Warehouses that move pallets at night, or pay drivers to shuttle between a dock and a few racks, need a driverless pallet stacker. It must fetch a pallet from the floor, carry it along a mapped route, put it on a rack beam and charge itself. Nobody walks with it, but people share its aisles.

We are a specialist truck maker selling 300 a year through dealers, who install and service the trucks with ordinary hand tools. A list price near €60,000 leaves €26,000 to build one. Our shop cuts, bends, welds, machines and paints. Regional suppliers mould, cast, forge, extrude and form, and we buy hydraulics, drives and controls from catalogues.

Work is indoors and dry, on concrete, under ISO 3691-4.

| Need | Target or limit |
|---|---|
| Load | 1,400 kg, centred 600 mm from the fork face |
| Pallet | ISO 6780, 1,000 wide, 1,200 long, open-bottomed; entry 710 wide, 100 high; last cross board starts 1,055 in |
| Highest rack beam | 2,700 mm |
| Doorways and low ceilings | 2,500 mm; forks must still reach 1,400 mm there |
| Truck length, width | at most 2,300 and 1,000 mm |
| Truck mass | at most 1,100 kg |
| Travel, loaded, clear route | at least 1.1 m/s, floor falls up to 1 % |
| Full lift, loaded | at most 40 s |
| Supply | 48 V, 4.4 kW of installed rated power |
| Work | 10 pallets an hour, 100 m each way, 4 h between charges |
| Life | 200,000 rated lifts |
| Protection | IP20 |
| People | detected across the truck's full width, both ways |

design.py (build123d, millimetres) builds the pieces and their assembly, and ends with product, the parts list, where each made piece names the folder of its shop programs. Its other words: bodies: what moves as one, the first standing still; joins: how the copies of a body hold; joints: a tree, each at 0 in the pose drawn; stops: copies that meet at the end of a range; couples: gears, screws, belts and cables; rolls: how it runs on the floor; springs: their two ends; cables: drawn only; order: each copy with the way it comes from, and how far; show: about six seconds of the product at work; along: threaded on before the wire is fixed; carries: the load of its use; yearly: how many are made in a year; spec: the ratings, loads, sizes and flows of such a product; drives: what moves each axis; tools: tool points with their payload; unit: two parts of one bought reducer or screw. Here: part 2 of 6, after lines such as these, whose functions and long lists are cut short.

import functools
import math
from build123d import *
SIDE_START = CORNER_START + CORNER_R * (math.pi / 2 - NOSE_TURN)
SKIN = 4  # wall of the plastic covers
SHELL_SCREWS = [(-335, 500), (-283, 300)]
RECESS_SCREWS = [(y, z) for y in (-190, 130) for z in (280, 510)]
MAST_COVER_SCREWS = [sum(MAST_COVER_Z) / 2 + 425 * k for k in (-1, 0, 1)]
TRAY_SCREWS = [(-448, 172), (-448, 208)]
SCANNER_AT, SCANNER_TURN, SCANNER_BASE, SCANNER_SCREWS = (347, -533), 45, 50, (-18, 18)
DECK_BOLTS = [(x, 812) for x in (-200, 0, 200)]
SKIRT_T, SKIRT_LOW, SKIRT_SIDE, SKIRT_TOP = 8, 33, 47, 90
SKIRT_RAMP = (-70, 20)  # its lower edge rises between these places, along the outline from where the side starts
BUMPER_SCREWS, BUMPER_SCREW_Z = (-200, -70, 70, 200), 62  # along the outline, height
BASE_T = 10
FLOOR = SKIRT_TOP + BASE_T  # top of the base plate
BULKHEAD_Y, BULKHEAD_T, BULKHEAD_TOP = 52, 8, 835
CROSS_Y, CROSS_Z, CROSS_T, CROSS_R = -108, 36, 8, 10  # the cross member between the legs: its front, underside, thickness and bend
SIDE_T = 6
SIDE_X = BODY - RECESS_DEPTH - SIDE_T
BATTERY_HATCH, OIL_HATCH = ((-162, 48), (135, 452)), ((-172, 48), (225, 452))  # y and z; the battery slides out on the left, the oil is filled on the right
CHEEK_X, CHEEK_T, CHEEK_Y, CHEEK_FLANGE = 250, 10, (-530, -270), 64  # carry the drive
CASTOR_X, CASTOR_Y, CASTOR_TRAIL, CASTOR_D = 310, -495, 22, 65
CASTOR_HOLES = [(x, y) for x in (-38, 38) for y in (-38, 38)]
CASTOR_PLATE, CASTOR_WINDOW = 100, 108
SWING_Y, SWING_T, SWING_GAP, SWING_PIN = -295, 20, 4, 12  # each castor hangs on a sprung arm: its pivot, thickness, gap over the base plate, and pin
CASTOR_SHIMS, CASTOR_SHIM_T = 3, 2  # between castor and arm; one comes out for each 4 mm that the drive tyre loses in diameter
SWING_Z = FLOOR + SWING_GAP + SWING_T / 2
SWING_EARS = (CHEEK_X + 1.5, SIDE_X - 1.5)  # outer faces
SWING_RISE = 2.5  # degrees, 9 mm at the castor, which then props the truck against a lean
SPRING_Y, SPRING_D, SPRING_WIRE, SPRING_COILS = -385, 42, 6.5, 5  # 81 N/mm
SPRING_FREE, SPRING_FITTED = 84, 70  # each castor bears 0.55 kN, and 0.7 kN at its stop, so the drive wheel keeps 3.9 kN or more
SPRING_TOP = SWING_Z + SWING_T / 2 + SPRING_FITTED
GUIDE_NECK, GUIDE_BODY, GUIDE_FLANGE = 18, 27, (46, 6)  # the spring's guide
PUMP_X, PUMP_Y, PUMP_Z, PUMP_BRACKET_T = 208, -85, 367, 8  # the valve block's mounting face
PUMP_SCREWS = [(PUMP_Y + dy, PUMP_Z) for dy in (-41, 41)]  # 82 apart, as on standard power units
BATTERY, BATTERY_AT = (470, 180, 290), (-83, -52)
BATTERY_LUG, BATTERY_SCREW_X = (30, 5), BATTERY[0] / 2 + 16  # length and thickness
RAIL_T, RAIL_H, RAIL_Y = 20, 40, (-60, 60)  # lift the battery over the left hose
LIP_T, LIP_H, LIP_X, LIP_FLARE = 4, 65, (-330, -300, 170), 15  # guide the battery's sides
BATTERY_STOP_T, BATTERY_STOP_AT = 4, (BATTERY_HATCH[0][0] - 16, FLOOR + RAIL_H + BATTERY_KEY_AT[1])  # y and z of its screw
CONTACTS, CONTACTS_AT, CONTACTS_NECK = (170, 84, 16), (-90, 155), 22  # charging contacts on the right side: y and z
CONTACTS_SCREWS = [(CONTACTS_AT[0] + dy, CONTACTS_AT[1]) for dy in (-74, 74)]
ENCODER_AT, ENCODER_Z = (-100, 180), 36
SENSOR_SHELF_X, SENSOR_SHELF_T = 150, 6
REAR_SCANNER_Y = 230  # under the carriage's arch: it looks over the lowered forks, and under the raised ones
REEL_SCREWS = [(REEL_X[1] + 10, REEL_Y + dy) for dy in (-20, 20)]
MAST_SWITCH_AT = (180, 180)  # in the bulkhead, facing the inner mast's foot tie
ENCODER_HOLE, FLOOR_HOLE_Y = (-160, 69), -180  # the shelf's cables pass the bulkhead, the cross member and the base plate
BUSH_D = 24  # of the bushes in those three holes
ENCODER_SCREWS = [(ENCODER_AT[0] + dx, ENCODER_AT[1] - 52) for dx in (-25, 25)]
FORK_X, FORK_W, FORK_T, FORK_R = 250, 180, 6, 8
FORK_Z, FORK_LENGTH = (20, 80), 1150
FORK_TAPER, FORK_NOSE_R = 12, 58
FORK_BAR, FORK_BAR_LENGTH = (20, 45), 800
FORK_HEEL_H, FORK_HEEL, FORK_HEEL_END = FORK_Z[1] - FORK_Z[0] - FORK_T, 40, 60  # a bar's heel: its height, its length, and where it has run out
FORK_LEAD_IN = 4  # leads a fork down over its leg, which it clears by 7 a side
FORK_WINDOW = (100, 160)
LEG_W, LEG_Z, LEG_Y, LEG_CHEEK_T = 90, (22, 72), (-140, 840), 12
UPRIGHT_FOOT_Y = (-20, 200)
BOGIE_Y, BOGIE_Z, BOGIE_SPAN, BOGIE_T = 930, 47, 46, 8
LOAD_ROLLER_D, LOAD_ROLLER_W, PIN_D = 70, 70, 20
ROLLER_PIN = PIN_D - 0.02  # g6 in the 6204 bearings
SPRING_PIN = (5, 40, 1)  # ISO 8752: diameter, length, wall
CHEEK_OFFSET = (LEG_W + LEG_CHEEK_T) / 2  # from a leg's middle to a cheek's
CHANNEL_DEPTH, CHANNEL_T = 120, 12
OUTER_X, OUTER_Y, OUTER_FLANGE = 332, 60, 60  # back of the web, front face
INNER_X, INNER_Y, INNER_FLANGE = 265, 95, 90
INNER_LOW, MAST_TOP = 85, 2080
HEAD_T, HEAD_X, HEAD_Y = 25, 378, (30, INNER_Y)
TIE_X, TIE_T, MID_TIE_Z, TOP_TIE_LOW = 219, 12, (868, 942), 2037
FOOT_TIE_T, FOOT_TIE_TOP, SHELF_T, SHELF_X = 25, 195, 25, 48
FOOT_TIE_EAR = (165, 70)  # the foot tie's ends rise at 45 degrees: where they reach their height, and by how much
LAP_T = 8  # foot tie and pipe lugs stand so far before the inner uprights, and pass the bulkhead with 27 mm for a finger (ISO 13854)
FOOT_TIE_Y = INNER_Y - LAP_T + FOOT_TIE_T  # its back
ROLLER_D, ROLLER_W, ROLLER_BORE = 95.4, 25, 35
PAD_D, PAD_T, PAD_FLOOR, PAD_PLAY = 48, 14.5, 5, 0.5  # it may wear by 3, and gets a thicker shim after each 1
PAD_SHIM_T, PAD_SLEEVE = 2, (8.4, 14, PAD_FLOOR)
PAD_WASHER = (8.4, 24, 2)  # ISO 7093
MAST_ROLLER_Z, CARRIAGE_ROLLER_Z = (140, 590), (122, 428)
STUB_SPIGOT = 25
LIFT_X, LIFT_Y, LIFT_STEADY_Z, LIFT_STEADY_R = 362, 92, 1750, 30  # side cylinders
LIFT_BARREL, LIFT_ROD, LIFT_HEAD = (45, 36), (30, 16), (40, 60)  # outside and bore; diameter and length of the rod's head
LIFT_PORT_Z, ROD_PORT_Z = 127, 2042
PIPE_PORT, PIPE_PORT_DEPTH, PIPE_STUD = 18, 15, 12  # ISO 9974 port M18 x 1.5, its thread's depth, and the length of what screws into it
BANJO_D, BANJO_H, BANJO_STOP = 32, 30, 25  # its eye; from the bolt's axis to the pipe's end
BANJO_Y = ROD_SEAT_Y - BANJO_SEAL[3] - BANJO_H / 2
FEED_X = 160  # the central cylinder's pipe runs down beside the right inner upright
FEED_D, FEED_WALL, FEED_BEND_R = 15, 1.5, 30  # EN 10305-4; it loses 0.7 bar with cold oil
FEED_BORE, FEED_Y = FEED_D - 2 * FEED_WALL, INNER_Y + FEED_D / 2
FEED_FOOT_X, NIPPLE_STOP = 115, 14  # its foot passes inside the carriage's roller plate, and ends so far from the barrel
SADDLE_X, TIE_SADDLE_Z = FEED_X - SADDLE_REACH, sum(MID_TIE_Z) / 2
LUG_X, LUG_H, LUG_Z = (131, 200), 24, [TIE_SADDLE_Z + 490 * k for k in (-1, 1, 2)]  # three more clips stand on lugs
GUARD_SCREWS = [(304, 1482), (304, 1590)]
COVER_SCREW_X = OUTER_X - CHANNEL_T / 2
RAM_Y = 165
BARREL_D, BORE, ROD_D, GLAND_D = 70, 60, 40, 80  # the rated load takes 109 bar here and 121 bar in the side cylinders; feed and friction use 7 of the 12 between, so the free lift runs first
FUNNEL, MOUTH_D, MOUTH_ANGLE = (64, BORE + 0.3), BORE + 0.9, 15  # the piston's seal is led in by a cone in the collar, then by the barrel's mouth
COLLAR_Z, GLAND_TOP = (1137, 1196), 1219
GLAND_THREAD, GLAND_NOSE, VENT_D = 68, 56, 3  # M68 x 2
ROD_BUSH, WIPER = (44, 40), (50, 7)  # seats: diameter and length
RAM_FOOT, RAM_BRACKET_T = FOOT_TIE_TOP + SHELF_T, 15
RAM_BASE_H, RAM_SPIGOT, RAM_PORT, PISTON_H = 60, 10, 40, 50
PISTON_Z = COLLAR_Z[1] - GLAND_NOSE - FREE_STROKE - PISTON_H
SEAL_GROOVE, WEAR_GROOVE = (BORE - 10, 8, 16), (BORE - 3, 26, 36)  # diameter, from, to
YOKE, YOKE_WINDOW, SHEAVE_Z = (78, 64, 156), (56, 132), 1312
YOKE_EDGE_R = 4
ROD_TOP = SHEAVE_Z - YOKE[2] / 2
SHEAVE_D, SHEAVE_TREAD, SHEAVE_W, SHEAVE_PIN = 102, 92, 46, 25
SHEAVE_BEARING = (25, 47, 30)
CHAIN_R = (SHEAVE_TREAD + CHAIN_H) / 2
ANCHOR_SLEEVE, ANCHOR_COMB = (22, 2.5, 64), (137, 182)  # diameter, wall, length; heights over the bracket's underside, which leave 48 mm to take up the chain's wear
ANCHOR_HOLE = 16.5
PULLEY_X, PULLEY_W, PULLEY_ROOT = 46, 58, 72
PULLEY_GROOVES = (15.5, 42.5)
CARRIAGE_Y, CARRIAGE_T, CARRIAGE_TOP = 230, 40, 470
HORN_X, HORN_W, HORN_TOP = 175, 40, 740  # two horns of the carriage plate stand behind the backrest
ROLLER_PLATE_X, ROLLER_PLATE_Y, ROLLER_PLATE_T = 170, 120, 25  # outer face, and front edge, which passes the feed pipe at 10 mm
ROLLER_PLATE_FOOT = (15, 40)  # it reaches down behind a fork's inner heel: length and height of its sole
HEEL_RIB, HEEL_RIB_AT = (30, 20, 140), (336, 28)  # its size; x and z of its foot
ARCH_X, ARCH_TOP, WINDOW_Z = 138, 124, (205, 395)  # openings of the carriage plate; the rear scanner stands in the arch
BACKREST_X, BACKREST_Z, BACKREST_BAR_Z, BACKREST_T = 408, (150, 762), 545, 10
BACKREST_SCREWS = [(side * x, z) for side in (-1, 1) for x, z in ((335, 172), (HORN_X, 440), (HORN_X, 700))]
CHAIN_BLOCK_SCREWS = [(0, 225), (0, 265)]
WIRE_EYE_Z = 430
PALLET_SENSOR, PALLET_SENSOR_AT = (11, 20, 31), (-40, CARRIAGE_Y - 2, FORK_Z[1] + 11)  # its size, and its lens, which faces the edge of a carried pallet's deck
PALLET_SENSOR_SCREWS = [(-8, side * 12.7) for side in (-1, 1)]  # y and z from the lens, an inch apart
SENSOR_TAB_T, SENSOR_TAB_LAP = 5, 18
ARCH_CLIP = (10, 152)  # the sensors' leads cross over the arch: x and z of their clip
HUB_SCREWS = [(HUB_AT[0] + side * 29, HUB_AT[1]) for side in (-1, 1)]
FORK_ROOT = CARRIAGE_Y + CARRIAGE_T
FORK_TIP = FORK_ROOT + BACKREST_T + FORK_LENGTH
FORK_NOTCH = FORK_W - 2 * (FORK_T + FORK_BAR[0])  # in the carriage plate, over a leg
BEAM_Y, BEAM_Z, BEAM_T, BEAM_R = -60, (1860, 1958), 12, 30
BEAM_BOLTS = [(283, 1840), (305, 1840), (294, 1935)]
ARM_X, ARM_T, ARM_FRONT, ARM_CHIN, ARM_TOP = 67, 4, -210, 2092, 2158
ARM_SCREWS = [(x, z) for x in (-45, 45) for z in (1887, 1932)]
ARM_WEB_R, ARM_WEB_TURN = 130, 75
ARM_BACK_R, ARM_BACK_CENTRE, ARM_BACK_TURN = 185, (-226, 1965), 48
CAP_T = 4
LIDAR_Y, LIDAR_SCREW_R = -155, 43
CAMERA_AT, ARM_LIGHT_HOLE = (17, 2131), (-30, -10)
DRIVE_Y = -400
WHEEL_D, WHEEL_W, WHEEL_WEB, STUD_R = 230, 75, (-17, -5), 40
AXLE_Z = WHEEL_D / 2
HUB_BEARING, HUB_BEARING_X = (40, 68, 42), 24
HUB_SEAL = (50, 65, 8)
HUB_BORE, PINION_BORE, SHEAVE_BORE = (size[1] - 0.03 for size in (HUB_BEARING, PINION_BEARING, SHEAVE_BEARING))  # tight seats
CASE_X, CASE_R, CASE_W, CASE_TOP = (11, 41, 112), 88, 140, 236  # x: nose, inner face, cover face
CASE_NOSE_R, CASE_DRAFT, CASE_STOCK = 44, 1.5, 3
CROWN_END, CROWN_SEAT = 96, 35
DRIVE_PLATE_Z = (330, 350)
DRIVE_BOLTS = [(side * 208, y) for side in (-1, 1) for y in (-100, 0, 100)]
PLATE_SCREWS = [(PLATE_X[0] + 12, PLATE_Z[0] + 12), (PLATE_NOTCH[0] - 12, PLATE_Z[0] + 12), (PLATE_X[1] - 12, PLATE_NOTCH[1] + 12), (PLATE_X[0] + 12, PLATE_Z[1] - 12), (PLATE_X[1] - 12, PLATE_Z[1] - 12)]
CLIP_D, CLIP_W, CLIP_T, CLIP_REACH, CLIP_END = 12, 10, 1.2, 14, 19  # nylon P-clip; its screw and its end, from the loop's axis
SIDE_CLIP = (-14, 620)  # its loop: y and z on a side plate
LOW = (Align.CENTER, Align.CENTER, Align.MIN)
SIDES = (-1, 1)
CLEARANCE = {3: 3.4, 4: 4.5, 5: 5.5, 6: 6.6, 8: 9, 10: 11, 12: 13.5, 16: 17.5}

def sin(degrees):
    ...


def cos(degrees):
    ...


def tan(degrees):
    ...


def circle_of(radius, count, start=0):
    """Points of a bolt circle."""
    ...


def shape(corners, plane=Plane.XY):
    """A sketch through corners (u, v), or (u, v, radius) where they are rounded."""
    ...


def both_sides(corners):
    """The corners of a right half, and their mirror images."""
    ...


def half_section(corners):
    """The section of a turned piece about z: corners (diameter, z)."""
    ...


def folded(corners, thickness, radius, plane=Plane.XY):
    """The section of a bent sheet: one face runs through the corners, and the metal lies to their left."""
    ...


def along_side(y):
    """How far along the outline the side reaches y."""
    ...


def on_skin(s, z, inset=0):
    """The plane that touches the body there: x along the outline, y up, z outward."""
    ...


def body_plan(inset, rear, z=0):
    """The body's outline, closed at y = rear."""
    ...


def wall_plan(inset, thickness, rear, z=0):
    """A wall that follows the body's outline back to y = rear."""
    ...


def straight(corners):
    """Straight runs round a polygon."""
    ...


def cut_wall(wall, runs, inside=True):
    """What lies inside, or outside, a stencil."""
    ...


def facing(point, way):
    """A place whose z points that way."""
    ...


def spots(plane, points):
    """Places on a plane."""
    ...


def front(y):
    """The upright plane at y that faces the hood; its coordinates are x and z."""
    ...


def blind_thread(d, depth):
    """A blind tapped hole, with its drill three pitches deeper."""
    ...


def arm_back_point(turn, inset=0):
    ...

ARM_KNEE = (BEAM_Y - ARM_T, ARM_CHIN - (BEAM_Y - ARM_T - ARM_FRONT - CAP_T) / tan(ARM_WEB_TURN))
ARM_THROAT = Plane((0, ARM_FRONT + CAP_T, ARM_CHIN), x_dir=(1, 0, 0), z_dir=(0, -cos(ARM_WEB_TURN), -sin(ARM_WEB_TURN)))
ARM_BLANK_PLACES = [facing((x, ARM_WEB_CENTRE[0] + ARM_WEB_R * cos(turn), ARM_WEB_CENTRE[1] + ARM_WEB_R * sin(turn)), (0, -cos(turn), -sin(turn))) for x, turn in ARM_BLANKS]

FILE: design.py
def make_arm_web():
    """The arm's curved front; its foot is screwed to the crossbeam."""
    with BuildPart() as web:
        extrude(folded([(ARM_FRONT + CAP_T, ARM_CHIN), ARM_KNEE, (ARM_KNEE[0], BEAM_Z[0])], ARM_T, ARM_WEB_R, Plane.YZ), ARM_X - ARM_T, both=True)
        with Locations(*spots(front(BEAM_Y), ARM_SCREWS)):
            Hole(CLEARANCE[8] / 2, ARM_T + 1)
        with Locations(*spots(ARM_THROAT, [ARM_LIGHT_HOLE])):  # the light's lead
            Hole(3, ARM_T + 1)
        with Locations(*ARM_BLANK_PLACES):
            Hole(4 / 2, ARM_T + 1)
    return web.part


def make_arm_cap():
    nape = arm_back_point(ARM_BACK_TURN)
    with BuildPart() as cap:
        extrude(folded([(nape[0], nape[1] + 1), (nape[0], ARM_TOP), (ARM_FRONT, ARM_TOP), (ARM_FRONT, ARM_CHIN)], CAP_T, CAP_T, Plane.YZ), ARM_X - ARM_T, both=True)
        with Locations((0, LIDAR_Y, ARM_TOP)):
            Hole(10, 5)  # the lidar's plug
            with Locations(*circle_of(LIDAR_SCREW_R, 4, 45)):
                Hole(4 / 2, 5)
        with Locations(*spots(front(ARM_FRONT), [CAMERA_AT])):
            Hole(12 / 2, 5)
    return cap.part


def make_arm_back():
    """A rolled strip that closes the arm; the cables enter by its notch."""
    with BuildPart() as back:
        with BuildSketch(Plane.YZ):
            with BuildLine():
                for inset in (0, CAP_T):
                    ThreePointArc(*[arm_back_point(turn, inset) for turn in (0, ARM_BACK_TURN / 2, ARM_BACK_TURN)])
                for turn in (0, ARM_BACK_TURN):
                    Line(arm_back_point(turn), arm_back_point(turn, CAP_T))
            make_face()
        extrude(amount=ARM_X - ARM_T, both=True)
        extrude(shape([ARM_BACK_CENTRE, arm_back_point(-6, -10), arm_back_point(6, -10)], Plane.YZ), 20, both=True, mode=Mode.SUBTRACT)
    return back.part


# ================================================================ Chassis and outer mast
BUMPER_SEATS = [on_skin(s, BUMPER_SCREW_Z, SKIRT_T).location * Rot(180, 0, 0) for s in BUMPER_SCREWS]  # on the skirt's inner face


def make_skirt():
    """A rolled flat round the nose and down both sides; it carries the nose bumper."""
    end = along_side(BULKHEAD_Y)
    right = [(end, SKIRT_TOP), (end, SKIRT_SIDE), (SIDE_START + SKIRT_RAMP[1], SKIRT_SIDE), (SIDE_START + SKIRT_RAMP[0], SKIRT_LOW)]
    with BuildPart() as skirt:
        extrude(wall_plan(0, SKIRT_T, 200), 200, dir=(0, 0, 1))
        add(cut_wall(skirt.part, straight(both_sides(right))), mode=Mode.REPLACE)
        with Locations(*BUMPER_SEATS):
            Hole(CLEARANCE[6] / 2, SKIRT_T + 1)
    return skirt.part


def make_base_plate():
    """Lies on the skirt, behind the shell"""
    with BuildPart() as plate:
        extrude(body_plan(SKIN + 1, BULKHEAD_Y), BASE_T, dir=(0, 0, 1))
        with Locations((0, DRIVE_Y)):
            Hole(165)  # the drive unit swings in here
        with BuildSketch(), Locations(*[(side * CASTOR_X, CASTOR_Y) for side in SIDES]):
            RectangleRounded(CASTOR_WINDOW, CASTOR_WINDOW, 14)
        extrude(amount=BASE_T, mode=Mode.SUBTRACT)
        with Locations(*[(side * CASTOR_X, SPRING_Y) for side in SIDES]):
            Hole(10 / 2)
        with Locations((ENCODER_HOLE[0], FLOOR_HOLE_Y)):
            Hole(BUSH_D / 2)
    return plate.part


def make_bulkhead():
    """The wall between the bay and the mast; z = 0 is its rear face"""
    leg = FORK_X - LEG_W / 2 - LEG_CHEEK_T
    with BuildPart() as wall:
        with BuildSketch():
            add(shape(both_sides([(leg, ENCODER_Z - 6), (leg, LEG_Z[1]), (SIDE_X, LEG_Z[1]), (SIDE_X, BULKHEAD_TOP, 10)])))
            with Locations((-LIFT_X, LIFT_PORT_Z), (LIFT_X, LIFT_PORT_Z)):  # hose nipples
                Circle(15, mode=Mode.SUBTRACT)
            with Locations(ENCODER_HOLE):
                Circle(BUSH_D / 2, mode=Mode.SUBTRACT)
        extrude(amount=BULKHEAD_T)
        with Locations(*PLATE_SCREWS, *DECK_BOLTS):
            Hole(6 / 2)
        with Locations(MAST_SWITCH_AT):  # M12 x 1
            Hole(12 / 2)
    return wall.part


def side_plate(hatch):
    """Behind each side cover; its ear backs the hood under the stop button"""
    rear, ((near, far), (low, high)) = OUTER_Y + CHANNEL_DEPTH, hatch
    with BuildPart() as plate:
        extrude(shape([(-360, FLOOR), (BULKHEAD_Y, FLOOR), (BULKHEAD_Y, FLOOR - 15), (rear, FLOOR - 15, 10), (rear, 690, 10), (-20, 690, 20), (-50, 715, 20),
                       (-180, 715, 30), (-270, 610), (-360, 560, 30)], Plane.YZ), SIDE_T / 2, both=True)
        extrude(shape([(near, low, 5), (far, low, 5), (far, high, 5), (near, high, 5)], Plane.YZ), SIDE_T, both=True, mode=Mode.SUBTRACT)
        for points, d in (([*SHELL_SCREWS, *RECESS_SCREWS], 5), ([(SIDE_CLIP[0], SIDE_CLIP[1] + CLIP_REACH)], 4), ([(SWING_Y, SWING_Z)], SWING_PIN)):
            with Locations(*spots(Plane.YZ, points)):
                Hole(d / 2)
    return plate.part


def make_side_plate():
    """On the left"""
    with BuildPart() as plate:
        add(side_plate(BATTERY_HATCH))
        with Locations(*spots(Plane.YZ, [BATTERY_STOP_AT])):
            Hole(6 / 2)
    return plate.part


def make_contacts_side_plate():
    """On the right; it carries the charging contacts"""
    with BuildPart() as plate:
        add(side_plate(OIL_HATCH))
        for points, d in ((CONTACTS_SCREWS, 6), ([CONTACTS_AT], CONTACTS_NECK + 2)):
            with Locations(*spots(Plane.YZ, points)):
                Hole(d / 2)
    return plate.part


def make_drive_cheek():
    """An angle that carries one end of the drive plate; y = 0 is its middle"""
    half = (CHEEK_Y[1] - CHEEK_Y[0]) / 2
    with BuildPart() as cheek:
        extrude(folded([(CHEEK_X, FLOOR), (CHEEK_X, DRIVE_PLATE_Z[0]), (CHEEK_X - CHEEK_FLANGE, DRIVE_PLATE_Z[0])], CHEEK_T, 16, Plane.XZ), half, both=True)
        with Locations(*[(x, y, DRIVE_PLATE_Z[0]) for x, y in DRIVE_BOLTS if x > 0]):
            Hole(10 / 2, CHEEK_T + 1)
        with Locations(*spots(Plane.YZ.offset(CHEEK_X), [(side * (y - DRIVE_Y), z) for side in SIDES for y, z in TRAY_SCREWS])):
            Hole(6 / 2, CHEEK_T + 1)
        with Locations(*spots(Plane.YZ.offset(CHEEK_X), [(side * (SWING_Y - DRIVE_Y), SWING_Z) for side in SIDES])):
            Hole(SWING_PIN / 2, CHEEK_T + 1)
    return cheek.part


def make_pump_bracket():
    with BuildPart() as bracket:
        extrude(shape([(-60, FLOOR), (BULKHEAD_Y, FLOOR), (BULKHEAD_Y, PUMP_Z + 25), (-150, PUMP_Z + 25, 10), (-150, PUMP_Z - 40, 10)], Plane.YZ), -PUMP_BRACKET_T)
        with Locations(Plane.YZ), Locations(*PUMP_SCREWS):
            Hole(CLEARANCE[10] / 2)
    return bracket.part


def make_battery_rail():
    """The battery slides along it until its far lug is under the hook; x = 0 is the battery's middle"""
    end, throat = BATTERY[0] / 2 + BATTERY_LUG[0] + 1, RAIL_H + BATTERY_LUG[1] + 1
    with BuildPart() as rail:
        hook = [(end, throat), (end - 14, throat), (end - 20, throat + 3), (end - 20, throat + 16, 5), (end + 14, throat + 16, 5), (end + 14, 0)]
        extrude(shape([(-end, 0), (-end, RAIL_H, 3), (end, RAIL_H), *hook], Plane.XZ), RAIL_T / 2, both=True)
        with Locations((-BATTERY_SCREW_X, 0, RAIL_H)):
            blind_thread(8, 14)
    return rail.part


def make_battery_lip():
    """Flared toward the hatch; y = 0 is the face that guides, z = 0 its middle"""
    mouth, bend, end = LIP_X
    with BuildPart() as lip:
        extrude(folded([(mouth, (bend - mouth) * tan(LIP_FLARE)), (bend, 0), (end, 0)], LIP_T, LIP_T), LIP_H / 2, both=True)
    return lip.part


def make_battery_stop():
    """Catches the battery's peg 200 mm out, before it can tip; slackened, it swings aside. The origin is its screw"""
    reach = BATTERY_AT[1] - BATTERY[1] / 2 - 4 - BATTERY_STOP_AT[0]
    with BuildPart() as stop:
        extrude(shape([(-12, -12, 6), (reach, -12, 3), (reach, 12, 3), (-12, 12, 6)], Plane.YZ), BATTERY_STOP_T / 2, both=True)
        with Locations(Plane.YZ):
            Hole(CLEARANCE[6] / 2)
    return stop.part


def make_castor_arm():
    """Carries a castor, and swings on a pin between drive cheek and side plate; turned over, it serves the other side. z = 0 is its middle"""
    (inner, outer), left, right, nose = SWING_EARS, CASTOR_X - CASTOR_PLATE / 2, CASTOR_X + CASTOR_PLATE / 2, CASTOR_Y - CASTOR_PLATE / 2
    heel, ear = SWING_Y + 15, 24
    with BuildPart() as arm:
        extrude(shape([(left, nose, 10), (right, nose, 10), (right, SWING_Y - 65, 20), (outer, SWING_Y - 35, 10), (outer, heel, 3), (outer - ear, heel, 3), (outer - ear, SWING_Y - 18, 10),
                       (inner + ear, SWING_Y - 18, 10), (inner + ear, heel, 3), (inner, heel, 3), (inner, SWING_Y - 35, 10), (left, SWING_Y - 50, 20)]), SWING_T / 2, both=True)
        with Locations((CASTOR_X, CASTOR_Y)), Locations(*CASTOR_HOLES):
            Hole(10 / 2)
        with Locations((CASTOR_X, SPRING_Y)):
            Hole(GUIDE_NECK / 2 + 1.5)
        with Locations(facing((outer, SWING_Y, 0), (1, 0, 0))):
            Hole(SWING_BUSH_OD / 2, outer - inner)
    return arm.part


def castor_flange():
    with BuildSketch() as flange:
        RectangleRounded(CASTOR_PLATE, CASTOR_PLATE, 10)
        with Locations(*CASTOR_HOLES):
            Circle(CLEARANCE[10] / 2, mode=Mode.SUBTRACT)
    return flange.sketch


def make_castor_shim():
    """Sets a castor's height to the drive tyre's wear"""
    with BuildPart() as shim:
        extrude(castor_flange(), CASTOR_SHIM_T)
    return shim.part


SWING_SPAN = (CHEEK_X - CHEEK_T, SIDE_X + SIDE_T)


def make_swing_pin():
    """A circlip outside the drive cheek and the side plate"""
    d, groove, seat = SWING_PIN - 0.04, SHAFT_CIRCLIPS[SWING_PIN][0], (SWING_SPAN[1] - SWING_SPAN[0]) / 2 + 0.3
    end = [(d, seat), (groove, seat), (groove, seat + 1.1), (d, seat + 1.1), (d, seat + 2.6), (d - 1.6, seat + 3.4), (0, seat + 3.4)]  # DIN 471 groove
    with BuildPart() as pin:
        revolve(half_section([*end, *[(u, -z) for u, z in reversed(end)]]), Axis.Z)
    return pin.part


def make_castor_spring():
    with BuildPart() as spring:
        Cylinder(SPRING_D / 2, SPRING_FITTED, align=LOW)
        Hole(SPRING_D / 2 - SPRING_WIRE)
    return spring.part


def make_spring_guide():
    """Stands on the base plate, through the arm: its flange loads the spring, and its shoulder stops the arm"""
    stop = SWING_Z - FLOOR + (SWING_Y - SPRING_Y + GUIDE_BODY / 2) * tan(SWING_RISE) + SWING_T / 2 / cos(SWING_RISE)
    (flange, thick), top = GUIDE_FLANGE, SPRING_TOP - FLOOR
    with BuildPart() as guide:
        revolve(half_section([(0, 0), (GUIDE_NECK - 1, 0), (GUIDE_NECK, 0.5), (GUIDE_NECK, stop), (GUIDE_BODY, stop), (GUIDE_BODY, top), (flange, top),
                              (flange, top + thick - 1), (flange - 2, top + thick), (0, top + thick)]), Axis.Z)
        Hole(CLEARANCE[10] / 2)
    return guide.part


def make_encoder_shelf():
    """Carries the height encoder and the cable reel, and on a tongue the rear scanner"""
    rear, tongue = ENCODER_AT[1] + 30, SCANNER_BASE / 2 + 5
    with BuildPart() as shelf:
        extrude(shape(both_sides([(SENSOR_SHELF_X, OUTER_Y), (SENSOR_SHELF_X, rear, 8), (tongue, rear, 10), (tongue, REAR_SCANNER_Y + tongue, 8)])), SENSOR_SHELF_T, dir=(0, 0, -1))
        with Locations(*ENCODER_SCREWS, *REEL_SCREWS):
            Hole(6 / 2)
        with Locations(*[(x, REAR_SCANNER_Y) for x in SCANNER_SCREWS]):
            Hole(CLEARANCE[4] / 2)
    return shelf.part


def make_cross_member():
    """Closes a box with base plate, bulkhead and inner leg cheeks, so that the legs can't twist against each other; fillets of 6 all round"""
    with BuildPart() as member:
        extrude(folded([(CROSS_Y, SKIRT_TOP), (CROSS_Y, CROSS_Z), (BULKHEAD_Y, CROSS_Z)], CROSS_T, CROSS_R, Plane.YZ), FORK_X - LEG_W / 2 - LEG_CHEEK_T, both=True)
        with Locations(*spots(front(CROSS_Y), [ENCODER_HOLE])):
            Hole(BUSH_D / 2, CROSS_T + 1)
    return member.part


def make_leg_bar():
    with BuildPart() as bar:
        Box(LEG_W, LEG_Y[1] - LEG_Y[0] - 60, LEG_Z[1] - LEG_Z[0], align=(Align.CENTER, Align.MAX, Align.MIN))
    return bar.part


def make_leg_cheek():
    """Stiffens a leg and carries the bogie's pin; its root rises to the base plate."""
    (low, high), root, tip = LEG_Z, LEG_Y[0], BOGIE_Y + 80
    with BuildPart() as cheek:
        extrude(shape([(root, SKIRT_TOP), (root, 60), (root + 50, low), (tip, low, 20), (tip, high, 20), (BULKHEAD_Y, high), (BULKHEAD_Y, SKIRT_TOP)], Plane.YZ), LEG_CHEEK_T / 2, both=True)
        with Locations(Plane.YZ), Locations((BOGIE_Y, BOGIE_Z)):
            Hole(PIN_D / 2)
        with Locations((0, BOGIE_Y, high)):  # for the spring pin
            Hole(SPRING_PIN[0] / 2)
    return cheek.part


UPRIGHT_FOOT_X = FORK_X + LEG_W / 2 + LEG_CHEEK_T


def make_upright_foot():
    """Widens a leg's root out to the upright's web"""
    with BuildPart() as foot:
        Box(OUTER_X - UPRIGHT_FOOT_X, UPRIGHT_FOOT_Y[1] - UPRIGHT_FOOT_Y[0], LEG_Z[1] - LEG_Z[0], align=LOW)
    return foot.part


def channel(side, web_x, face_y, flange, low):
    """An upright's section, open toward the middle of the mast."""
    x, t, rear = side * web_x, CHANNEL_T, face_y + CHANNEL_DEPTH
    tip, inside = side * (web_x - flange), side * (web_x - t)
    return shape([(x, face_y), (x, rear), (tip, rear), (tip, rear - t), (inside, rear - t), (inside, face_y + t), (tip, face_y + t), (tip, face_y)], Plane.XY.offset(low))


def outer_upright(side):
    with BuildPart() as upright:
        extrude(channel(side, OUTER_X, OUTER_Y, OUTER_FLANGE, LEG_Z[1]), MAST_TOP - LEG_Z[1])
        with Locations(*spots(front(OUTER_Y), [(side * x, z) for x, z in (*BEAM_BOLTS, *GUARD_SCREWS)])):
            Hole(8 / 2, CHANNEL_T + 1)
        with Locations(*[facing((side * COVER_SCREW_X, OUTER_Y + CHANNEL_DEPTH, z), (0, 1, 0)) for z in MAST_COVER_SCREWS]):
            blind_thread(6, 12)
    return upright.part


def make_right_outer_upright():
    return outer_upright(1)


def make_left_outer_upright():
    return outer_upright(-1)


def make_cylinder_foot():
    """Carries a side cylinder; the origin is on the cylinder's axis, half way up the plate"""
    with BuildPart() as foot:
        extrude(shape([(OUTER_X - LIFT_X, OUTER_Y - LIFT_Y), (SIDE_X - LIFT_X, OUTER_Y - LIFT_Y), (SIDE_X - LIFT_X, 45), (OUTER_X - LIFT_X, 45)]), 7.5, both=True)
        Hole(CLEARANCE[10] / 2)
    return foot.part


def make_cylinder_steady():
    """A ring on the upright round the top of a side cylinder"""
    with BuildPart() as steady:
        r = LIFT_STEADY_R
        extrude(shape([(OUTER_X - LIFT_X, -r), (r, -r, r - 1), (r, r, r - 1), (OUTER_X - LIFT_X, r)]), 4, both=True)
        Hole(LIFT_BARREL[0] / 2 + 0.4)
        with Locations(*spots(front(-r), [(-CLIP_REACH, 0)])):
            blind_thread(4, 7)
    return steady.part


def make_bogie_plate():
    """The origin is the pivot"""
    drop = LOAD_ROLLER_D / 2 - BOGIE_Z
    with BuildPart() as plate:
        with BuildSketch(Plane.YZ):
            with BuildLine():
                Polyline((0, 0), (BOGIE_SPAN, drop), (-BOGIE_SPAN, drop), close=True)
            make_face()
            offset(amount=20)
            with Locations((0, 0), (BOGIE_SPAN, drop), (-BOGIE_SPAN, drop)):
                Circle(PIN_D / 2, mode=Mode.SUBTRACT)
        extrude(amount=BOGIE_T / 2, both=True)
        with Locations(*[facing((0, end * (BOGIE_SPAN + 20), drop), (0, end, 0)) for end in SIDES]):  # set screws
            Hole(4 / 2, 15)
    return plate.part


def make_roller_pin():
    """Slides through the roller's bearings; a set screw in each bogie plate locks it"""
    with BuildPart() as pin:
        Cylinder(ROLLER_PIN / 2, LEG_W - 2)
        chamfer(pin.edges().filter_by(GeomType.CIRCLE), 1)
    return pin.part


def make_bogie_pin():
    """Ends flush with the leg's cheeks; a spring pin holds it in the outer one"""
    with BuildPart() as pin:
        Cylinder((PIN_D - 0.05) / 2, LEG_W + 2 * LEG_CHEEK_T)
        chamfer(pin.edges().filter_by(GeomType.CIRCLE), 1)
        with Locations(Plane.XZ), Locations((0, CHEEK_OFFSET)):
            Hole(SPRING_PIN[0] / 2)
    return pin.part


# ================================================================ Inner mast
def inner_upright(side):
    with BuildPart() as upright:
        extrude(channel(side, INNER_X, INNER_Y, INNER_FLANGE, INNER_LOW), MAST_TOP - INNER_LOW)
        with Locations(*[facing((side * INNER_X, OUTER_Y + CHANNEL_DEPTH / 2, z), (side, 0, 0)) for z in MAST_ROLLER_Z]):
            Hole(STUB_SPIGOT / 2, CHANNEL_T + 1)
    return upright.part


def make_right_inner_upright():
    return inner_upright(1)


def make_left_inner_upright():
    return inner_upright(-1)


def tie(thickness, height):
    """A flat across the front of the inner uprights."""
    with BuildPart() as flat:
        Box(2 * TIE_X, thickness, height, align=(Align.CENTER, Align.MAX, Align.MIN))
    return flat.part


def make_top_tie():
    return tie(TIE_T, MAST_TOP - TOP_TIE_LOW)


def make_middle_tie():
    with BuildPart() as flat:
        add(tie(TIE_T, MID_TIE_Z[1] - MID_TIE_Z[0]))
        with Locations(Plane.XZ), Locations((SADDLE_X, TIE_SADDLE_Z - MID_TIE_Z[0])):  # for the feed pipe's clip
            Hole(6 / 2)
    return flat.part


def make_foot_tie():
    """Let in between the uprights' flanges, so that only its laps stand before them; its ears spread the ram's moment along the flanges; y = 0 is its back"""
    height, (ear, rise) = FOOT_TIE_TOP - INNER_LOW, FOOT_TIE_EAR
    with BuildPart() as flat:
        extrude(shape(both_sides([(TIE_X, 0), (TIE_X, height + rise), (ear, height + rise), (ear - rise, height, 40)]), Plane.XZ), FOOT_TIE_T, dir=(0, -1, 0))
        with Locations(*[(side * (INNER_X - INNER_FLANGE / 2), 0) for side in SIDES]):
            Box(INNER_FLANGE, FOOT_TIE_T - LAP_T, height + rise, align=(Align.CENTER, Align.MAX, Align.MIN), mode=Mode.SUBTRACT)
    return flat.part


def make_pipe_lug():
    """Welded on the right inner upright; carries a clip of the feed pipe"""
    with BuildPart() as lug:
        with BuildSketch(), Locations((sum(LUG_X) / 2, 0)):
            RectangleRounded(LUG_X[1] - LUG_X[0], LUG_H, 6)
        extrude(amount=LAP_T)
        with Locations((SADDLE_X, 0)):
            Hole(6 / 2)
    return lug.part


def feed_corners():
    """The feed pipe's centre line, from the banjo to the central cylinder; its slants are at 45 degrees."""
    port = RAM_FOOT + RAM_PORT
    knee = port + RAM_Y - FEED_Y
    return [(LIFT_X - BANJO_STOP, BANJO_Y, ROD_PORT_Z), (FEED_X, BANJO_Y, ROD_PORT_Z), (FEED_X, FEED_Y, ROD_PORT_Z - FEED_Y + BANJO_Y), (FEED_X, FEED_Y, knee + FEED_X - FEED_FOOT_X),
            (FEED_FOOT_X, FEED_Y, knee), (FEED_FOOT_X, RAM_Y, port), (BARREL_D / 2 + NIPPLE_STOP, RAM_Y, port)]


def make_feed_pipe():
    """Seamless steel tube; brings the oil from the right side cylinder's rod to the central cylinder."""
    with BuildPart() as pipe:
        with BuildLine() as path:
            FilletPolyline(*feed_corners(), radius=FEED_BEND_R)
        with BuildSketch(Plane(feed_corners()[0], z_dir=(1, 0, 0))):
            Circle(FEED_D / 2)
            Circle(FEED_BORE / 2, mode=Mode.SUBTRACT)
        sweep(path=path.wire())
    return pipe.part


def make_head_plate():
    """Caps the inner mast; the side cylinders push on its ears, and the sheave head rises behind its front bar."""
    (near, bar), rear, inner = HEAD_Y, INNER_Y + CHANNEL_DEPTH, INNER_X - INNER_FLANGE
    with BuildPart() as plate:
        extrude(shape(both_sides([(HEAD_X, near, 14), (HEAD_X + 4, 125, 20), (INNER_X + 10, rear + 4, 20), (inner - 5, rear + 4, 5), (inner - 5, bar, 20)])), HEAD_T)
        with Locations((-LIFT_X, LIFT_Y, HEAD_T), (LIFT_X, LIFT_Y, HEAD_T)):
            CounterSinkHole(CLEARANCE[10] / 2, 11.2, counter_sink_angle=90)
    return plate.part


def make_ram_shelf():
    """The central cylinder stands on it; the origin is on the ram's axis"""
    near = INNER_Y - LAP_T + 6 - RAM_Y
    with BuildPart() as shelf:
        extrude(shape(both_sides([(SHELF_X, near), (SHELF_X, 38, 12)])), -SHELF_T)
        Hole(CLEARANCE[12] / 2)
    return shelf.part


def make_shelf_gusset():
    with BuildPart() as gusset:
        extrude(shape([(FOOT_TIE_Y, FOOT_TIE_TOP), (FOOT_TIE_Y, INNER_LOW + 8), (FOOT_TIE_Y + 15, INNER_LOW + 8), (RAM_Y + 25, FOOT_TIE_TOP - 15), (RAM_Y + 25, FOOT_TIE_TOP)], Plane.YZ), 6, both=True)
    return gusset.part


def make_ram_bracket():
    """Behind the middle tie: holds the chain's anchor and three quarters of the barrel, and is open where the chain passes"""
    with BuildPart() as bracket:
        extrude(shape(both_sides([(50, INNER_Y - RAM_Y), (50, 25, 10)])), RAM_BRACKET_T)
        Hole(BARREL_D / 2 + 0.3)
        with Locations((0, -CHAIN_R)):
            Hole(ANCHOR_HOLE / 2)
    return bracket.part

def make_anchor_sleeve():
    """Brings the anchor's lock nut above the middle tie, where a spanner has room"""
    d, wall, length = ANCHOR_SLEEVE
    with BuildPart() as sleeve:
        Cylinder(d / 2, length, align=LOW)
        Hole(d / 2 - wall)
    return sleeve.part


def roller_stub(reach, d, bevel, spigot):
    """z = 0 is the face that is welded, in a bevel with a fillet over it, and at the spigot's end; the guide roller sits beyond reach"""
    seat, end, pilot, shoulder = ROLLER_BORE + 0.02, reach + ROLLER_W, STUB_SPIGOT - 0.05, 45
    with BuildPart() as stub:
        revolve(half_section([(0, -spigot), (pilot - 2, -spigot), (pilot, 1 - spigot), (pilot, 0), (d - 2 * bevel, 0), (d, bevel), (d, reach - 3 - (d - shoulder) / 2), (shoulder, reach - 3),
                              (shoulder, reach), (seat, reach), (seat, end - 1), (seat - 2, end), (0, end)]), Axis.Z)
        with Locations((0, 0, end)):
            blind_thread(8, 18)
    return stub.part


GUIDE_W = ROLLER_W + PAD_SHIM_T + PAD_T + PAD_PLAY
MAST_STUB_FOOT, CARRIAGE_STUB_FOOT = (50, 5), (60, 8)  # diameter and bevel
MAST_STUB = OUTER_X - CHANNEL_T - GUIDE_W - INNER_X
CARRIAGE_STUB = INNER_X - CHANNEL_T - GUIDE_W - ROLLER_PLATE_X


def make_mast_stub():
    return roller_stub(MAST_STUB, *MAST_STUB_FOOT, CHANNEL_T - 3)


def make_carriage_stub():
    return roller_stub(CARRIAGE_STUB, *CARRIAGE_STUB_FOOT, ROLLER_PLATE_T - 3)


def make_thrust_pad():
    """Slides on the channel's web; its screw clamps a steel sleeve, not the plastic"""
    bore, recess = PAD_SLEEVE[1] + 0.5, PAD_WASHER[1] + 1
    with BuildPart() as pad:
        revolve(half_section([(bore, 0), (PAD_D, 0), (PAD_D, PAD_T - 1.5), (PAD_D - 3, PAD_T), (recess, PAD_T), (recess, PAD_FLOOR), (bore, PAD_FLOOR)]), Axis.Z)
    return pad.part


def make_pad_shim():
    """Keeps a guide roller on its stub. It is picked from 0.5 to 4 thick, to leave the pad its play in the welded mast"""
    with BuildPart() as shim:
        Cylinder(PAD_D / 2, PAD_SHIM_T, align=LOW)
        Hole(CLEARANCE[8] / 2)
    return shim.part


# ================================================================ Central cylinder
def make_ram_base():
    """Welded into the barrel; the oil enters at the side"""
    top = RAM_BASE_H + RAM_SPIGOT
    with BuildPart() as base:
        revolve(half_section([(0, 0), (BARREL_D - 2, 0), (BARREL_D, 1), (BARREL_D, RAM_BASE_H - 3), (BARREL_D - 6, RAM_BASE_H), (BORE - 0.3, RAM_BASE_H), (BORE - 0.3, top - 1), (BORE - 2.3, top), (0, top)]), Axis.Z)
        with Locations(facing((0, 0, 0), (0, 0, -1))):
            blind_thread(12, 18)
        with Locations((0, 0, top)):
            Hole(7, top - RAM_PORT + 8)
        with Locations(facing((BARREL_D / 2, 0, RAM_PORT), (1, 0, 0))):  # for a taper stud, which seals in the thread
            Hole(PIPE_PORT / 2, PIPE_PORT_DEPTH)
            Hole((PIPE_PORT - 1.5) / 2, PIPE_PORT_DEPTH + 4.5)
            Hole(FEED_BORE / 2, BARREL_D / 2)
    return base.part


BARREL_LENGTH = COLLAR_Z[0] + 15 - RAM_FOOT - RAM_BASE_H
MOUTH_DEPTH = (MOUTH_D - BORE) / 2 / tan(MOUTH_ANGLE)


def make_ram_barrel():
    """Cylinder tube, sold honed; its mouth leads the seal in."""
    with BuildPart() as barrel:
        revolve(half_section([(BORE, 0), (BARREL_D, 0), (BARREL_D, BARREL_LENGTH), (MOUTH_D, BARREL_LENGTH), (BORE, BARREL_LENGTH - MOUTH_DEPTH)]), Axis.Z)
    return barrel.part


def make_gland_collar():
    """Welded on the barrel; z = 0 is its top."""
    low, seat, (wide, narrow) = COLLAR_Z[0] - COLLAR_Z[1], BARREL_D + 0.1, FUNNEL
    funnel = [(wide, -30), (wide, low + 15 + (wide - narrow) / 2 / tan(MOUTH_ANGLE)), (narrow, low + 15)]
    with BuildPart() as collar:
        revolve(half_section([(seat, low), (GLAND_D - 2, low), (GLAND_D, low + 1), (GLAND_D, -1), (GLAND_D - 2, 0), (GLAND_THREAD, 0), (GLAND_THREAD, -24),
                              (GLAND_THREAD + 1, -24), (GLAND_THREAD + 1, -30), *funnel, (seat, low + 15)]), Axis.Z)
        with Locations(facing((GLAND_D / 2, 0, -34), (1, 0, 0))):  # lets the air above the piston out
            Hole(VENT_D / 2, GLAND_D / 4)
    return collar.part


def make_gland():
    """Holds the rod's bush and the wiper, and stops the piston; z = 0 is its shoulder."""
    top, bore, nose = GLAND_TOP - COLLAR_Z[1], ROD_D + 0.8, BORE - 0.4
    floor, (seat, length) = top - WIPER[1], ROD_BUSH
    with BuildPart() as gland:
        revolve(half_section([(bore, -GLAND_NOSE), (nose - 2, -GLAND_NOSE), (nose, 1 - GLAND_NOSE), (nose, -22), (GLAND_THREAD - 3, -22), (GLAND_THREAD, -20.5), (GLAND_THREAD, -5), (GLAND_THREAD - 3, -5),
                              (GLAND_THREAD - 3, 0), (GLAND_D - 2, 0), (GLAND_D, 1), (GLAND_D, top - 2), (GLAND_D - 4, top), (WIPER[0], top), (WIPER[0], floor),
                              (seat + 1, floor), (seat, floor - 0.5), (seat, floor - length), (bore, floor - length)]), Axis.Z)
        with Locations(*[(0, side * 32, top) for side in SIDES]):  # for a pin spanner
            Hole(3, 8)
    return gland.part


def make_piston():
    """Grooved for the seal and for a wear ring, which keeps it off the bore"""
    d = BORE - 0.6
    grooves = [corner for root, low, high in (SEAL_GROOVE, WEAR_GROOVE) for corner in ((d, low), (root, low), (root, high), (d, high))]
    with BuildPart() as piston:
        revolve(half_section([(0, 0), (d - 2, 0), (d, 1), *grooves, (d, PISTON_H - 1), (d - 2, PISTON_H), (16, PISTON_H), (16, PISTON_H + 5),
                              (20, PISTON_H + 5), (20, PISTON_H + 24), (16, PISTON_H + 26), (0, PISTON_H + 26)]), Axis.Z)
    return piston.part


def make_ram_rod():
    """Hard-chromed bar, tapped M20 for the piston and M12 for the yoke's stud."""
    length = ROD_TOP - PISTON_Z - PISTON_H
    with BuildPart() as rod:
        Cylinder(ROD_D / 2, length, align=LOW)
        with Locations(facing((0, 0, 0), (0, 0, -1))):
            blind_thread(20, 32)
        with Locations((0, 0, length)):
            blind_thread(12, 20)
    return rod.part


def make_yoke():
    """The frame round the chain sheave; the origin is on the sheave's axis."""
    width, depth, height = YOKE
    with BuildPart() as yoke:
        with BuildSketch(Plane.XZ):
            RectangleRounded(width, height, 18)
            RectangleRounded(*YOKE_WINDOW, 10, mode=Mode.SUBTRACT)
        extrude(amount=depth / 2, both=True)
        fillet([edge for face in yoke.faces().filter_by(Axis.Y) for edge in face.outer_wire().edges()], YOKE_EDGE_R)
        with Locations(Plane.YZ):
            Hole(SHEAVE_PIN / 2)
        with Locations((0, 0, -height / 2)):
            Hole(12 / 2, 20)
        with Locations(*spots(front(-depth / 2), [((width + YOKE_WINDOW[0]) / 4, 0)])):  # set screw
            Hole(6 / 2, depth / 2)
    return yoke.part


def make_sheave_pin():
    """Held in the yoke between its collar and a circlip, with a journal for the cable pulley; z = 0 is the yoke's middle."""
    half, d, end = YOKE[0] / 2, SHEAVE_PIN - 0.02, PULLEY_X + PULLEY_W + 0.3
    groove, seat = SHAFT_CIRCLIPS[SHEAVE_PIN][0], -half - 0.2
    clip_end = [(0, seat - 4.5), (d - 2, seat - 4.5), (d, seat - 3.5), (d, seat - 1.3), (groove, seat - 1.3), (groove, seat), (d, seat)]  # DIN 471 groove
    with BuildPart() as pin:
        revolve(half_section([*clip_end, (d, half), (32, half), (32, PULLEY_X - 0.3), (PIN_D - 0.1, PULLEY_X - 0.3), (PIN_D - 0.1, end), (19, end),
                              (19, end + 1.5), (PIN_D - 0.1, end + 1.5), (PIN_D - 0.1, end + 3.5), (PIN_D - 2.1, end + 4.5), (0, end + 4.5)]), Axis.Z)
    return pin.part


def make_sheave_spacer():
    with BuildPart() as spacer:
        Cylinder(16, (YOKE_WINDOW[0] - SHEAVE_BEARING[2]) / 2 - 0.1, align=LOW)
        Hole(SHEAVE_PIN / 2 + 0.2)
    return spacer.part


def make_chain_sheave():
    half, seat, wide = SHEAVE_W / 2, SHEAVE_BORE, SHEAVE_BEARING[2]
    rim = [(SHEAVE_D - 2, half), (SHEAVE_D, half - 1), (SHEAVE_D, 17), (SHEAVE_TREAD, 17)]
    with BuildPart() as sheave:
        revolve(half_section([*rim, *[(d, -z) for d, z in reversed(rim)], (42, -half), (42, -wide / 2), (seat, -wide / 2), (seat, wide / 2),
                              (49.5, wide / 2), (49.5, wide / 2 + 1.85), (seat, wide / 2 + 1.85), (seat, half - 1), (seat + 2, half)]), Axis.Z)  # DIN 472 groove
    return sheave.part


def make_cable_pulley():
    """Two vee grooves for the fork cables."""
    grooves = [(d, z + dz) for z in PULLEY_GROOVES for d, dz in ((SHEAVE_D, -11.5), (PULLEY_ROOT, -3), (PULLEY_ROOT, 3), (SHEAVE_D, 11.5))]
    with BuildPart() as pulley:
        revolve(half_section([(PIN_D + 0.2, 0), (SHEAVE_D, 0), *grooves, (SHEAVE_D, PULLEY_W), (PIN_D + 0.2, PULLEY_W)]), Axis.Z)
    return pulley.part


# ================================================================ Carriage and forks
def make_carriage_plate():
    """Notched over the legs, and arched over the rear scanner; z = 0 is the face that the forks are welded to"""
    outer, inner, low = FORK_X + FORK_W / 2, FORK_X - FORK_W / 2, FORK_Z[0]
    gap, roof = FORK_NOTCH / 2, FORK_Z[1]
    horn = [(HORN_X + HORN_W / 2, CARRIAGE_TOP, 40), (HORN_X + HORN_W / 2, HORN_TOP, 10), (HORN_X - HORN_W / 2, HORN_TOP, 10), (HORN_X - HORN_W / 2, CARRIAGE_TOP, 15)]
    notch = [(FORK_X - x, z) for x, z in both_sides([(gap + FORK_LEAD_IN, low), (gap, low + FORK_LEAD_IN), (gap, roof)])]
    sill, head = WINDOW_Z
    with BuildPart() as plate:
        with BuildSketch():
            add(shape(both_sides([(ARCH_X, ARCH_TOP, 20), (ARCH_X, roof), (inner - 8, low, 3), *notch, (outer + 20, low, 3), (outer + 20, 190, 20), *horn])))
            for side in SIDES:
                add(shape([(side * 45, sill, 20), (side * 130, sill, 20), (side * 130, head, 20), (side * 45, head, 20)]), mode=Mode.SUBTRACT)
                add(shape([(side * 205, sill, 15), (side * 300, sill, 15), (side * 205, 365, 15)]), mode=Mode.SUBTRACT)
        extrude(amount=CARRIAGE_T)
        with Locations(*CHAIN_BLOCK_SCREWS):
            Hole(CLEARANCE[12] / 2)
        with Locations(*[facing((x, z, 0), (0, 0, -1)) for x, z in BACKREST_SCREWS]):
            blind_thread(10, 18)
        for points, d, depth in (([*HUB_SCREWS, (ARCH_CLIP[0], ARCH_CLIP[1] + CLIP_REACH)], 4, 10), ([(ENCODER_AT[0], WIRE_EYE_Z)], 6, 15)):
            with Locations(*spots(Plane.XY.offset(CARRIAGE_T), points)):
                blind_thread(d, depth)
    return plate.part


def make_roller_plate():
    """Reaches from the carriage plate into the mast; its foot backs a fork's inner heel"""
    y, (low, high), (sole, foot) = INNER_Y + CHANNEL_DEPTH / 2, CARRIAGE_ROLLER_Z, ROLLER_PLATE_FOOT
    with BuildPart() as plate:
        extrude(shape([(y, low - 45), (CARRIAGE_Y - sole, foot), (CARRIAGE_Y, foot), (CARRIAGE_Y, high + 42), (ROLLER_PLATE_Y, high + 42, 30), (ROLLER_PLATE_Y, low - 45, 30)], Plane.YZ), ROLLER_PLATE_T / 2, both=True)
        with Locations(Plane.YZ), Locations((y, low), (y, high)):
            Hole(STUB_SPIGOT / 2)
    return plate.part


def make_heel_rib():
    """Welded all round behind the carriage plate, where it backs a fork's outer heel"""
    with BuildPart() as rib:
        Box(*HEEL_RIB, align=(Align.CENTER, Align.MAX, Align.MIN))
    return rib.part


def make_sensor_tab():
    """Welded edgewise on the carriage plate; holds the pallet sensor in the arch. Its origin is level with the lens"""
    (_, depth, height), (_, y, z) = PALLET_SENSOR, PALLET_SENSOR_AT
    root, top = CARRIAGE_Y - y, ARCH_TOP + SENSOR_TAB_LAP - z
    with BuildPart() as tab:
        extrude(shape([(root, top), (-depth, top, 5), (-depth, -height / 2 - 4, 3), (root, -height / 2 - 4, 3)], Plane.YZ), SENSOR_TAB_T, dir=(-1, 0, 0))
        with Locations(Plane.YZ), Locations(*PALLET_SENSOR_SCREWS):
            Hole(3 / 2)
    return tab.part


def make_backrest():
    """A slotted frame that the load leans on; z = 0 is the face toward the load."""
    (low, high), bar = BACKREST_Z, BACKREST_BAR_Z
    with BuildPart() as rest:
        with BuildSketch():
            add(shape(both_sides([(BACKREST_X, low, 5), (BACKREST_X, high, 15)])))
            add(shape(both_sides([(150, low + 45, 10), (150, bar, 10)])), mode=Mode.SUBTRACT)
            for side in SIDES:
                add(shape([(side * 200, low + 45, 10), (side * (BACKREST_X - 11), low + 45, 5), (side * (BACKREST_X - 11), bar, 5), (side * 200, bar, 10)]), mode=Mode.SUBTRACT)
            with Locations((0, (bar + high) / 2)), GridLocations(116, 0, 7, 1):
                RectangleRounded(66, high - bar - 60, 10, mode=Mode.SUBTRACT)
        extrude(amount=BACKREST_T)
        with Locations(*[facing((x, z, 0), (0, 0, -1)) for x, z in BACKREST_SCREWS]):
            CounterSinkHole(CLEARANCE[10] / 2, 11.2, counter_sink_angle=90)
    return rest.part


FORK_APEX = FORK_W / 2 / tan(FORK_TAPER)  # where the nose's sides would meet
FORK_NOSE_Y = FORK_TIP - FORK_NOSE_R - FORK_APEX + FORK_NOSE_R / sin(FORK_TAPER)


def make_fork():
    """A bent channel that nests over a leg, with a window above the load rollers."""
    half, (low, top) = FORK_W / 2, FORK_Z
    with BuildPart() as fork:
        extrude(folded([(half, low), (half, top), (-half, top), (-half, low)], FORK_T, FORK_R, front(FORK_NOSE_Y)), FORK_NOSE_Y - FORK_ROOT)
        with Locations((0, FORK_ROOT, top)):  # a tongue runs through the carriage plate and is welded at both its faces
            Box(FORK_NOTCH - 2, CARRIAGE_T + 8, FORK_T, align=(Align.CENTER, Align.MAX, Align.MAX))
        with BuildSketch(Plane.XY.offset(top)):
            with Locations((0, BOGIE_Y)):
                RectangleRounded(*FORK_WINDOW, 15)
        extrude(amount=-FORK_T, mode=Mode.SUBTRACT)
    return fork.part


def make_fork_bar():
    """Welded inside each web of a fork; x = 0 is its root. Its heel rises to the fork's top, and is bevelled for the fork's bend and for the welds.
    Of its lower chamfers one leads over the leg, and the other takes the seam to the web"""
    thickness, height = FORK_BAR
    with BuildPart() as bar:
        extrude(shape([(0, 0), (FORK_BAR_LENGTH, 0), (FORK_BAR_LENGTH, height), (FORK_HEEL_END, height), (FORK_HEEL, FORK_HEEL_H), (0, FORK_HEEL_H)]), thickness / 2, both=True)
        chamfer(bar.edges().filter_by(Axis.X).group_by(Axis.Y)[-1] + bar.edges().filter_by(Axis.Y).group_by(Axis.X)[0], FORK_R)
        chamfer(bar.edges().filter_by(Axis.X).group_by(Axis.Y)[0], FORK_LEAD_IN)
    return bar.part


def make_fork_tip():
    with BuildPart() as tip:
        extrude(shape([(-FORK_W / 2, 0), (FORK_W / 2, 0), (0, FORK_APEX, FORK_NOSE_R)]), FORK_T, dir=(0, 0, -1))
    return tip.part


FORK_NOSE_START = (FORK_W / 2 - FORK_T * sin(FORK_TAPER) * tan(FORK_TAPER), FORK_T * sin(FORK_TAPER))  # its inner edge meets the fork's end


def make_fork_nose():
    """A rolled strip under the tip, tapped M12 x 1 for a sensor."""
    height, (x, y) = FORK_Z[1] - FORK_Z[0] - FORK_T, FORK_NOSE_START
    with BuildPart() as nose:
        extrude(folded([(x, y), (0, FORK_APEX), (-x, y)], FORK_T, FORK_NOSE_R - FORK_T), height, dir=(0, 0, 1))
        with Locations(facing((0, FORK_TIP - FORK_NOSE_Y, height / 2), (0, 1, 0))):
            Hole(12 / 2, 10)
    return nose.part


# ================================================================ Drive unit: x runs along the wheel's axle
def make_wheel_shaft():
    """z runs along the axle from the steering axis"""
    (_, face), (seat, _, wide), end = WHEEL_WEB, HUB_BEARING, CROWN_END - 0.5
    shoulder = HUB_BEARING_X + wide - 0.5
    with BuildPart() as shaft:
        revolve(half_section([(0, face - 10), (42.9, face - 10), (44.9, face - 9), (44.9, face), (102, face), (104, face + 1), (104, face + 13), (102, face + 14), (HUB_SEAL[0], face + 14), (HUB_SEAL[0], HUB_BEARING_X - 1),
                              (HUB_SEAL[0] - 2, HUB_BEARING_X), (seat + 0.02, HUB_BEARING_X), (seat + 0.02, shoulder - 1), (seat - 2, shoulder), (CROWN_SEAT - 0.02, shoulder), (CROWN_SEAT - 0.02, end - 1), (CROWN_SEAT - 2, end), (0, end)]), Axis.Z)
        with Locations((0, 0, face)), Locations(*circle_of(STUD_R, 5)):
            Hole(12 / 2, 15)
        with Locations((0, 0, end)):
            blind_thread(12, 24)
        for side in SIDES:  # two DIN 6885 keyways, 10 x 8
            with BuildSketch(Plane.YZ.offset(side * (CROWN_SEAT / 2 - 5))), Locations((0, CROWN_END - 15)):
                SlotOverall(25, 10, rotation=90)
            extrude(amount=side * 10, mode=Mode.SUBTRACT)
    return shaft.part


def case_lump():
    """The bevel case as a solid casting, with stock on its three machined faces; it draws from the cover's face toward the nose."""
    (nose, inner, outer), top, stock = CASE_X, CASE_TOP - AXLE_Z + CASE_STOCK + 2, CASE_STOCK
    spread = stock * tan(CASE_DRAFT)
    with BuildPart() as lump:
        with BuildSketch(Plane.YZ.offset(outer + stock)) as outline:
            Circle(CASE_R + spread)
            Rectangle(CASE_W + 2 * spread, top, align=(Align.CENTER, Align.MIN))
            fillet([v for v in outline.vertices() if 20 < v.Y < top - 1], 20)
        extrude(amount=inner - outer - stock, taper=CASE_DRAFT)
        with BuildSketch(Plane.YZ.offset(inner)):
            Circle(CASE_NOSE_R + 1)
        extrude(amount=nose - inner - stock, taper=CASE_DRAFT)
        shoulder = lump.faces().filter_by(Axis.X).sort_by(Axis.X)[1]
        fillet([edge for edge in shoulder.edges() if edge.center().Z < top - 5], 4)
    return lump.part
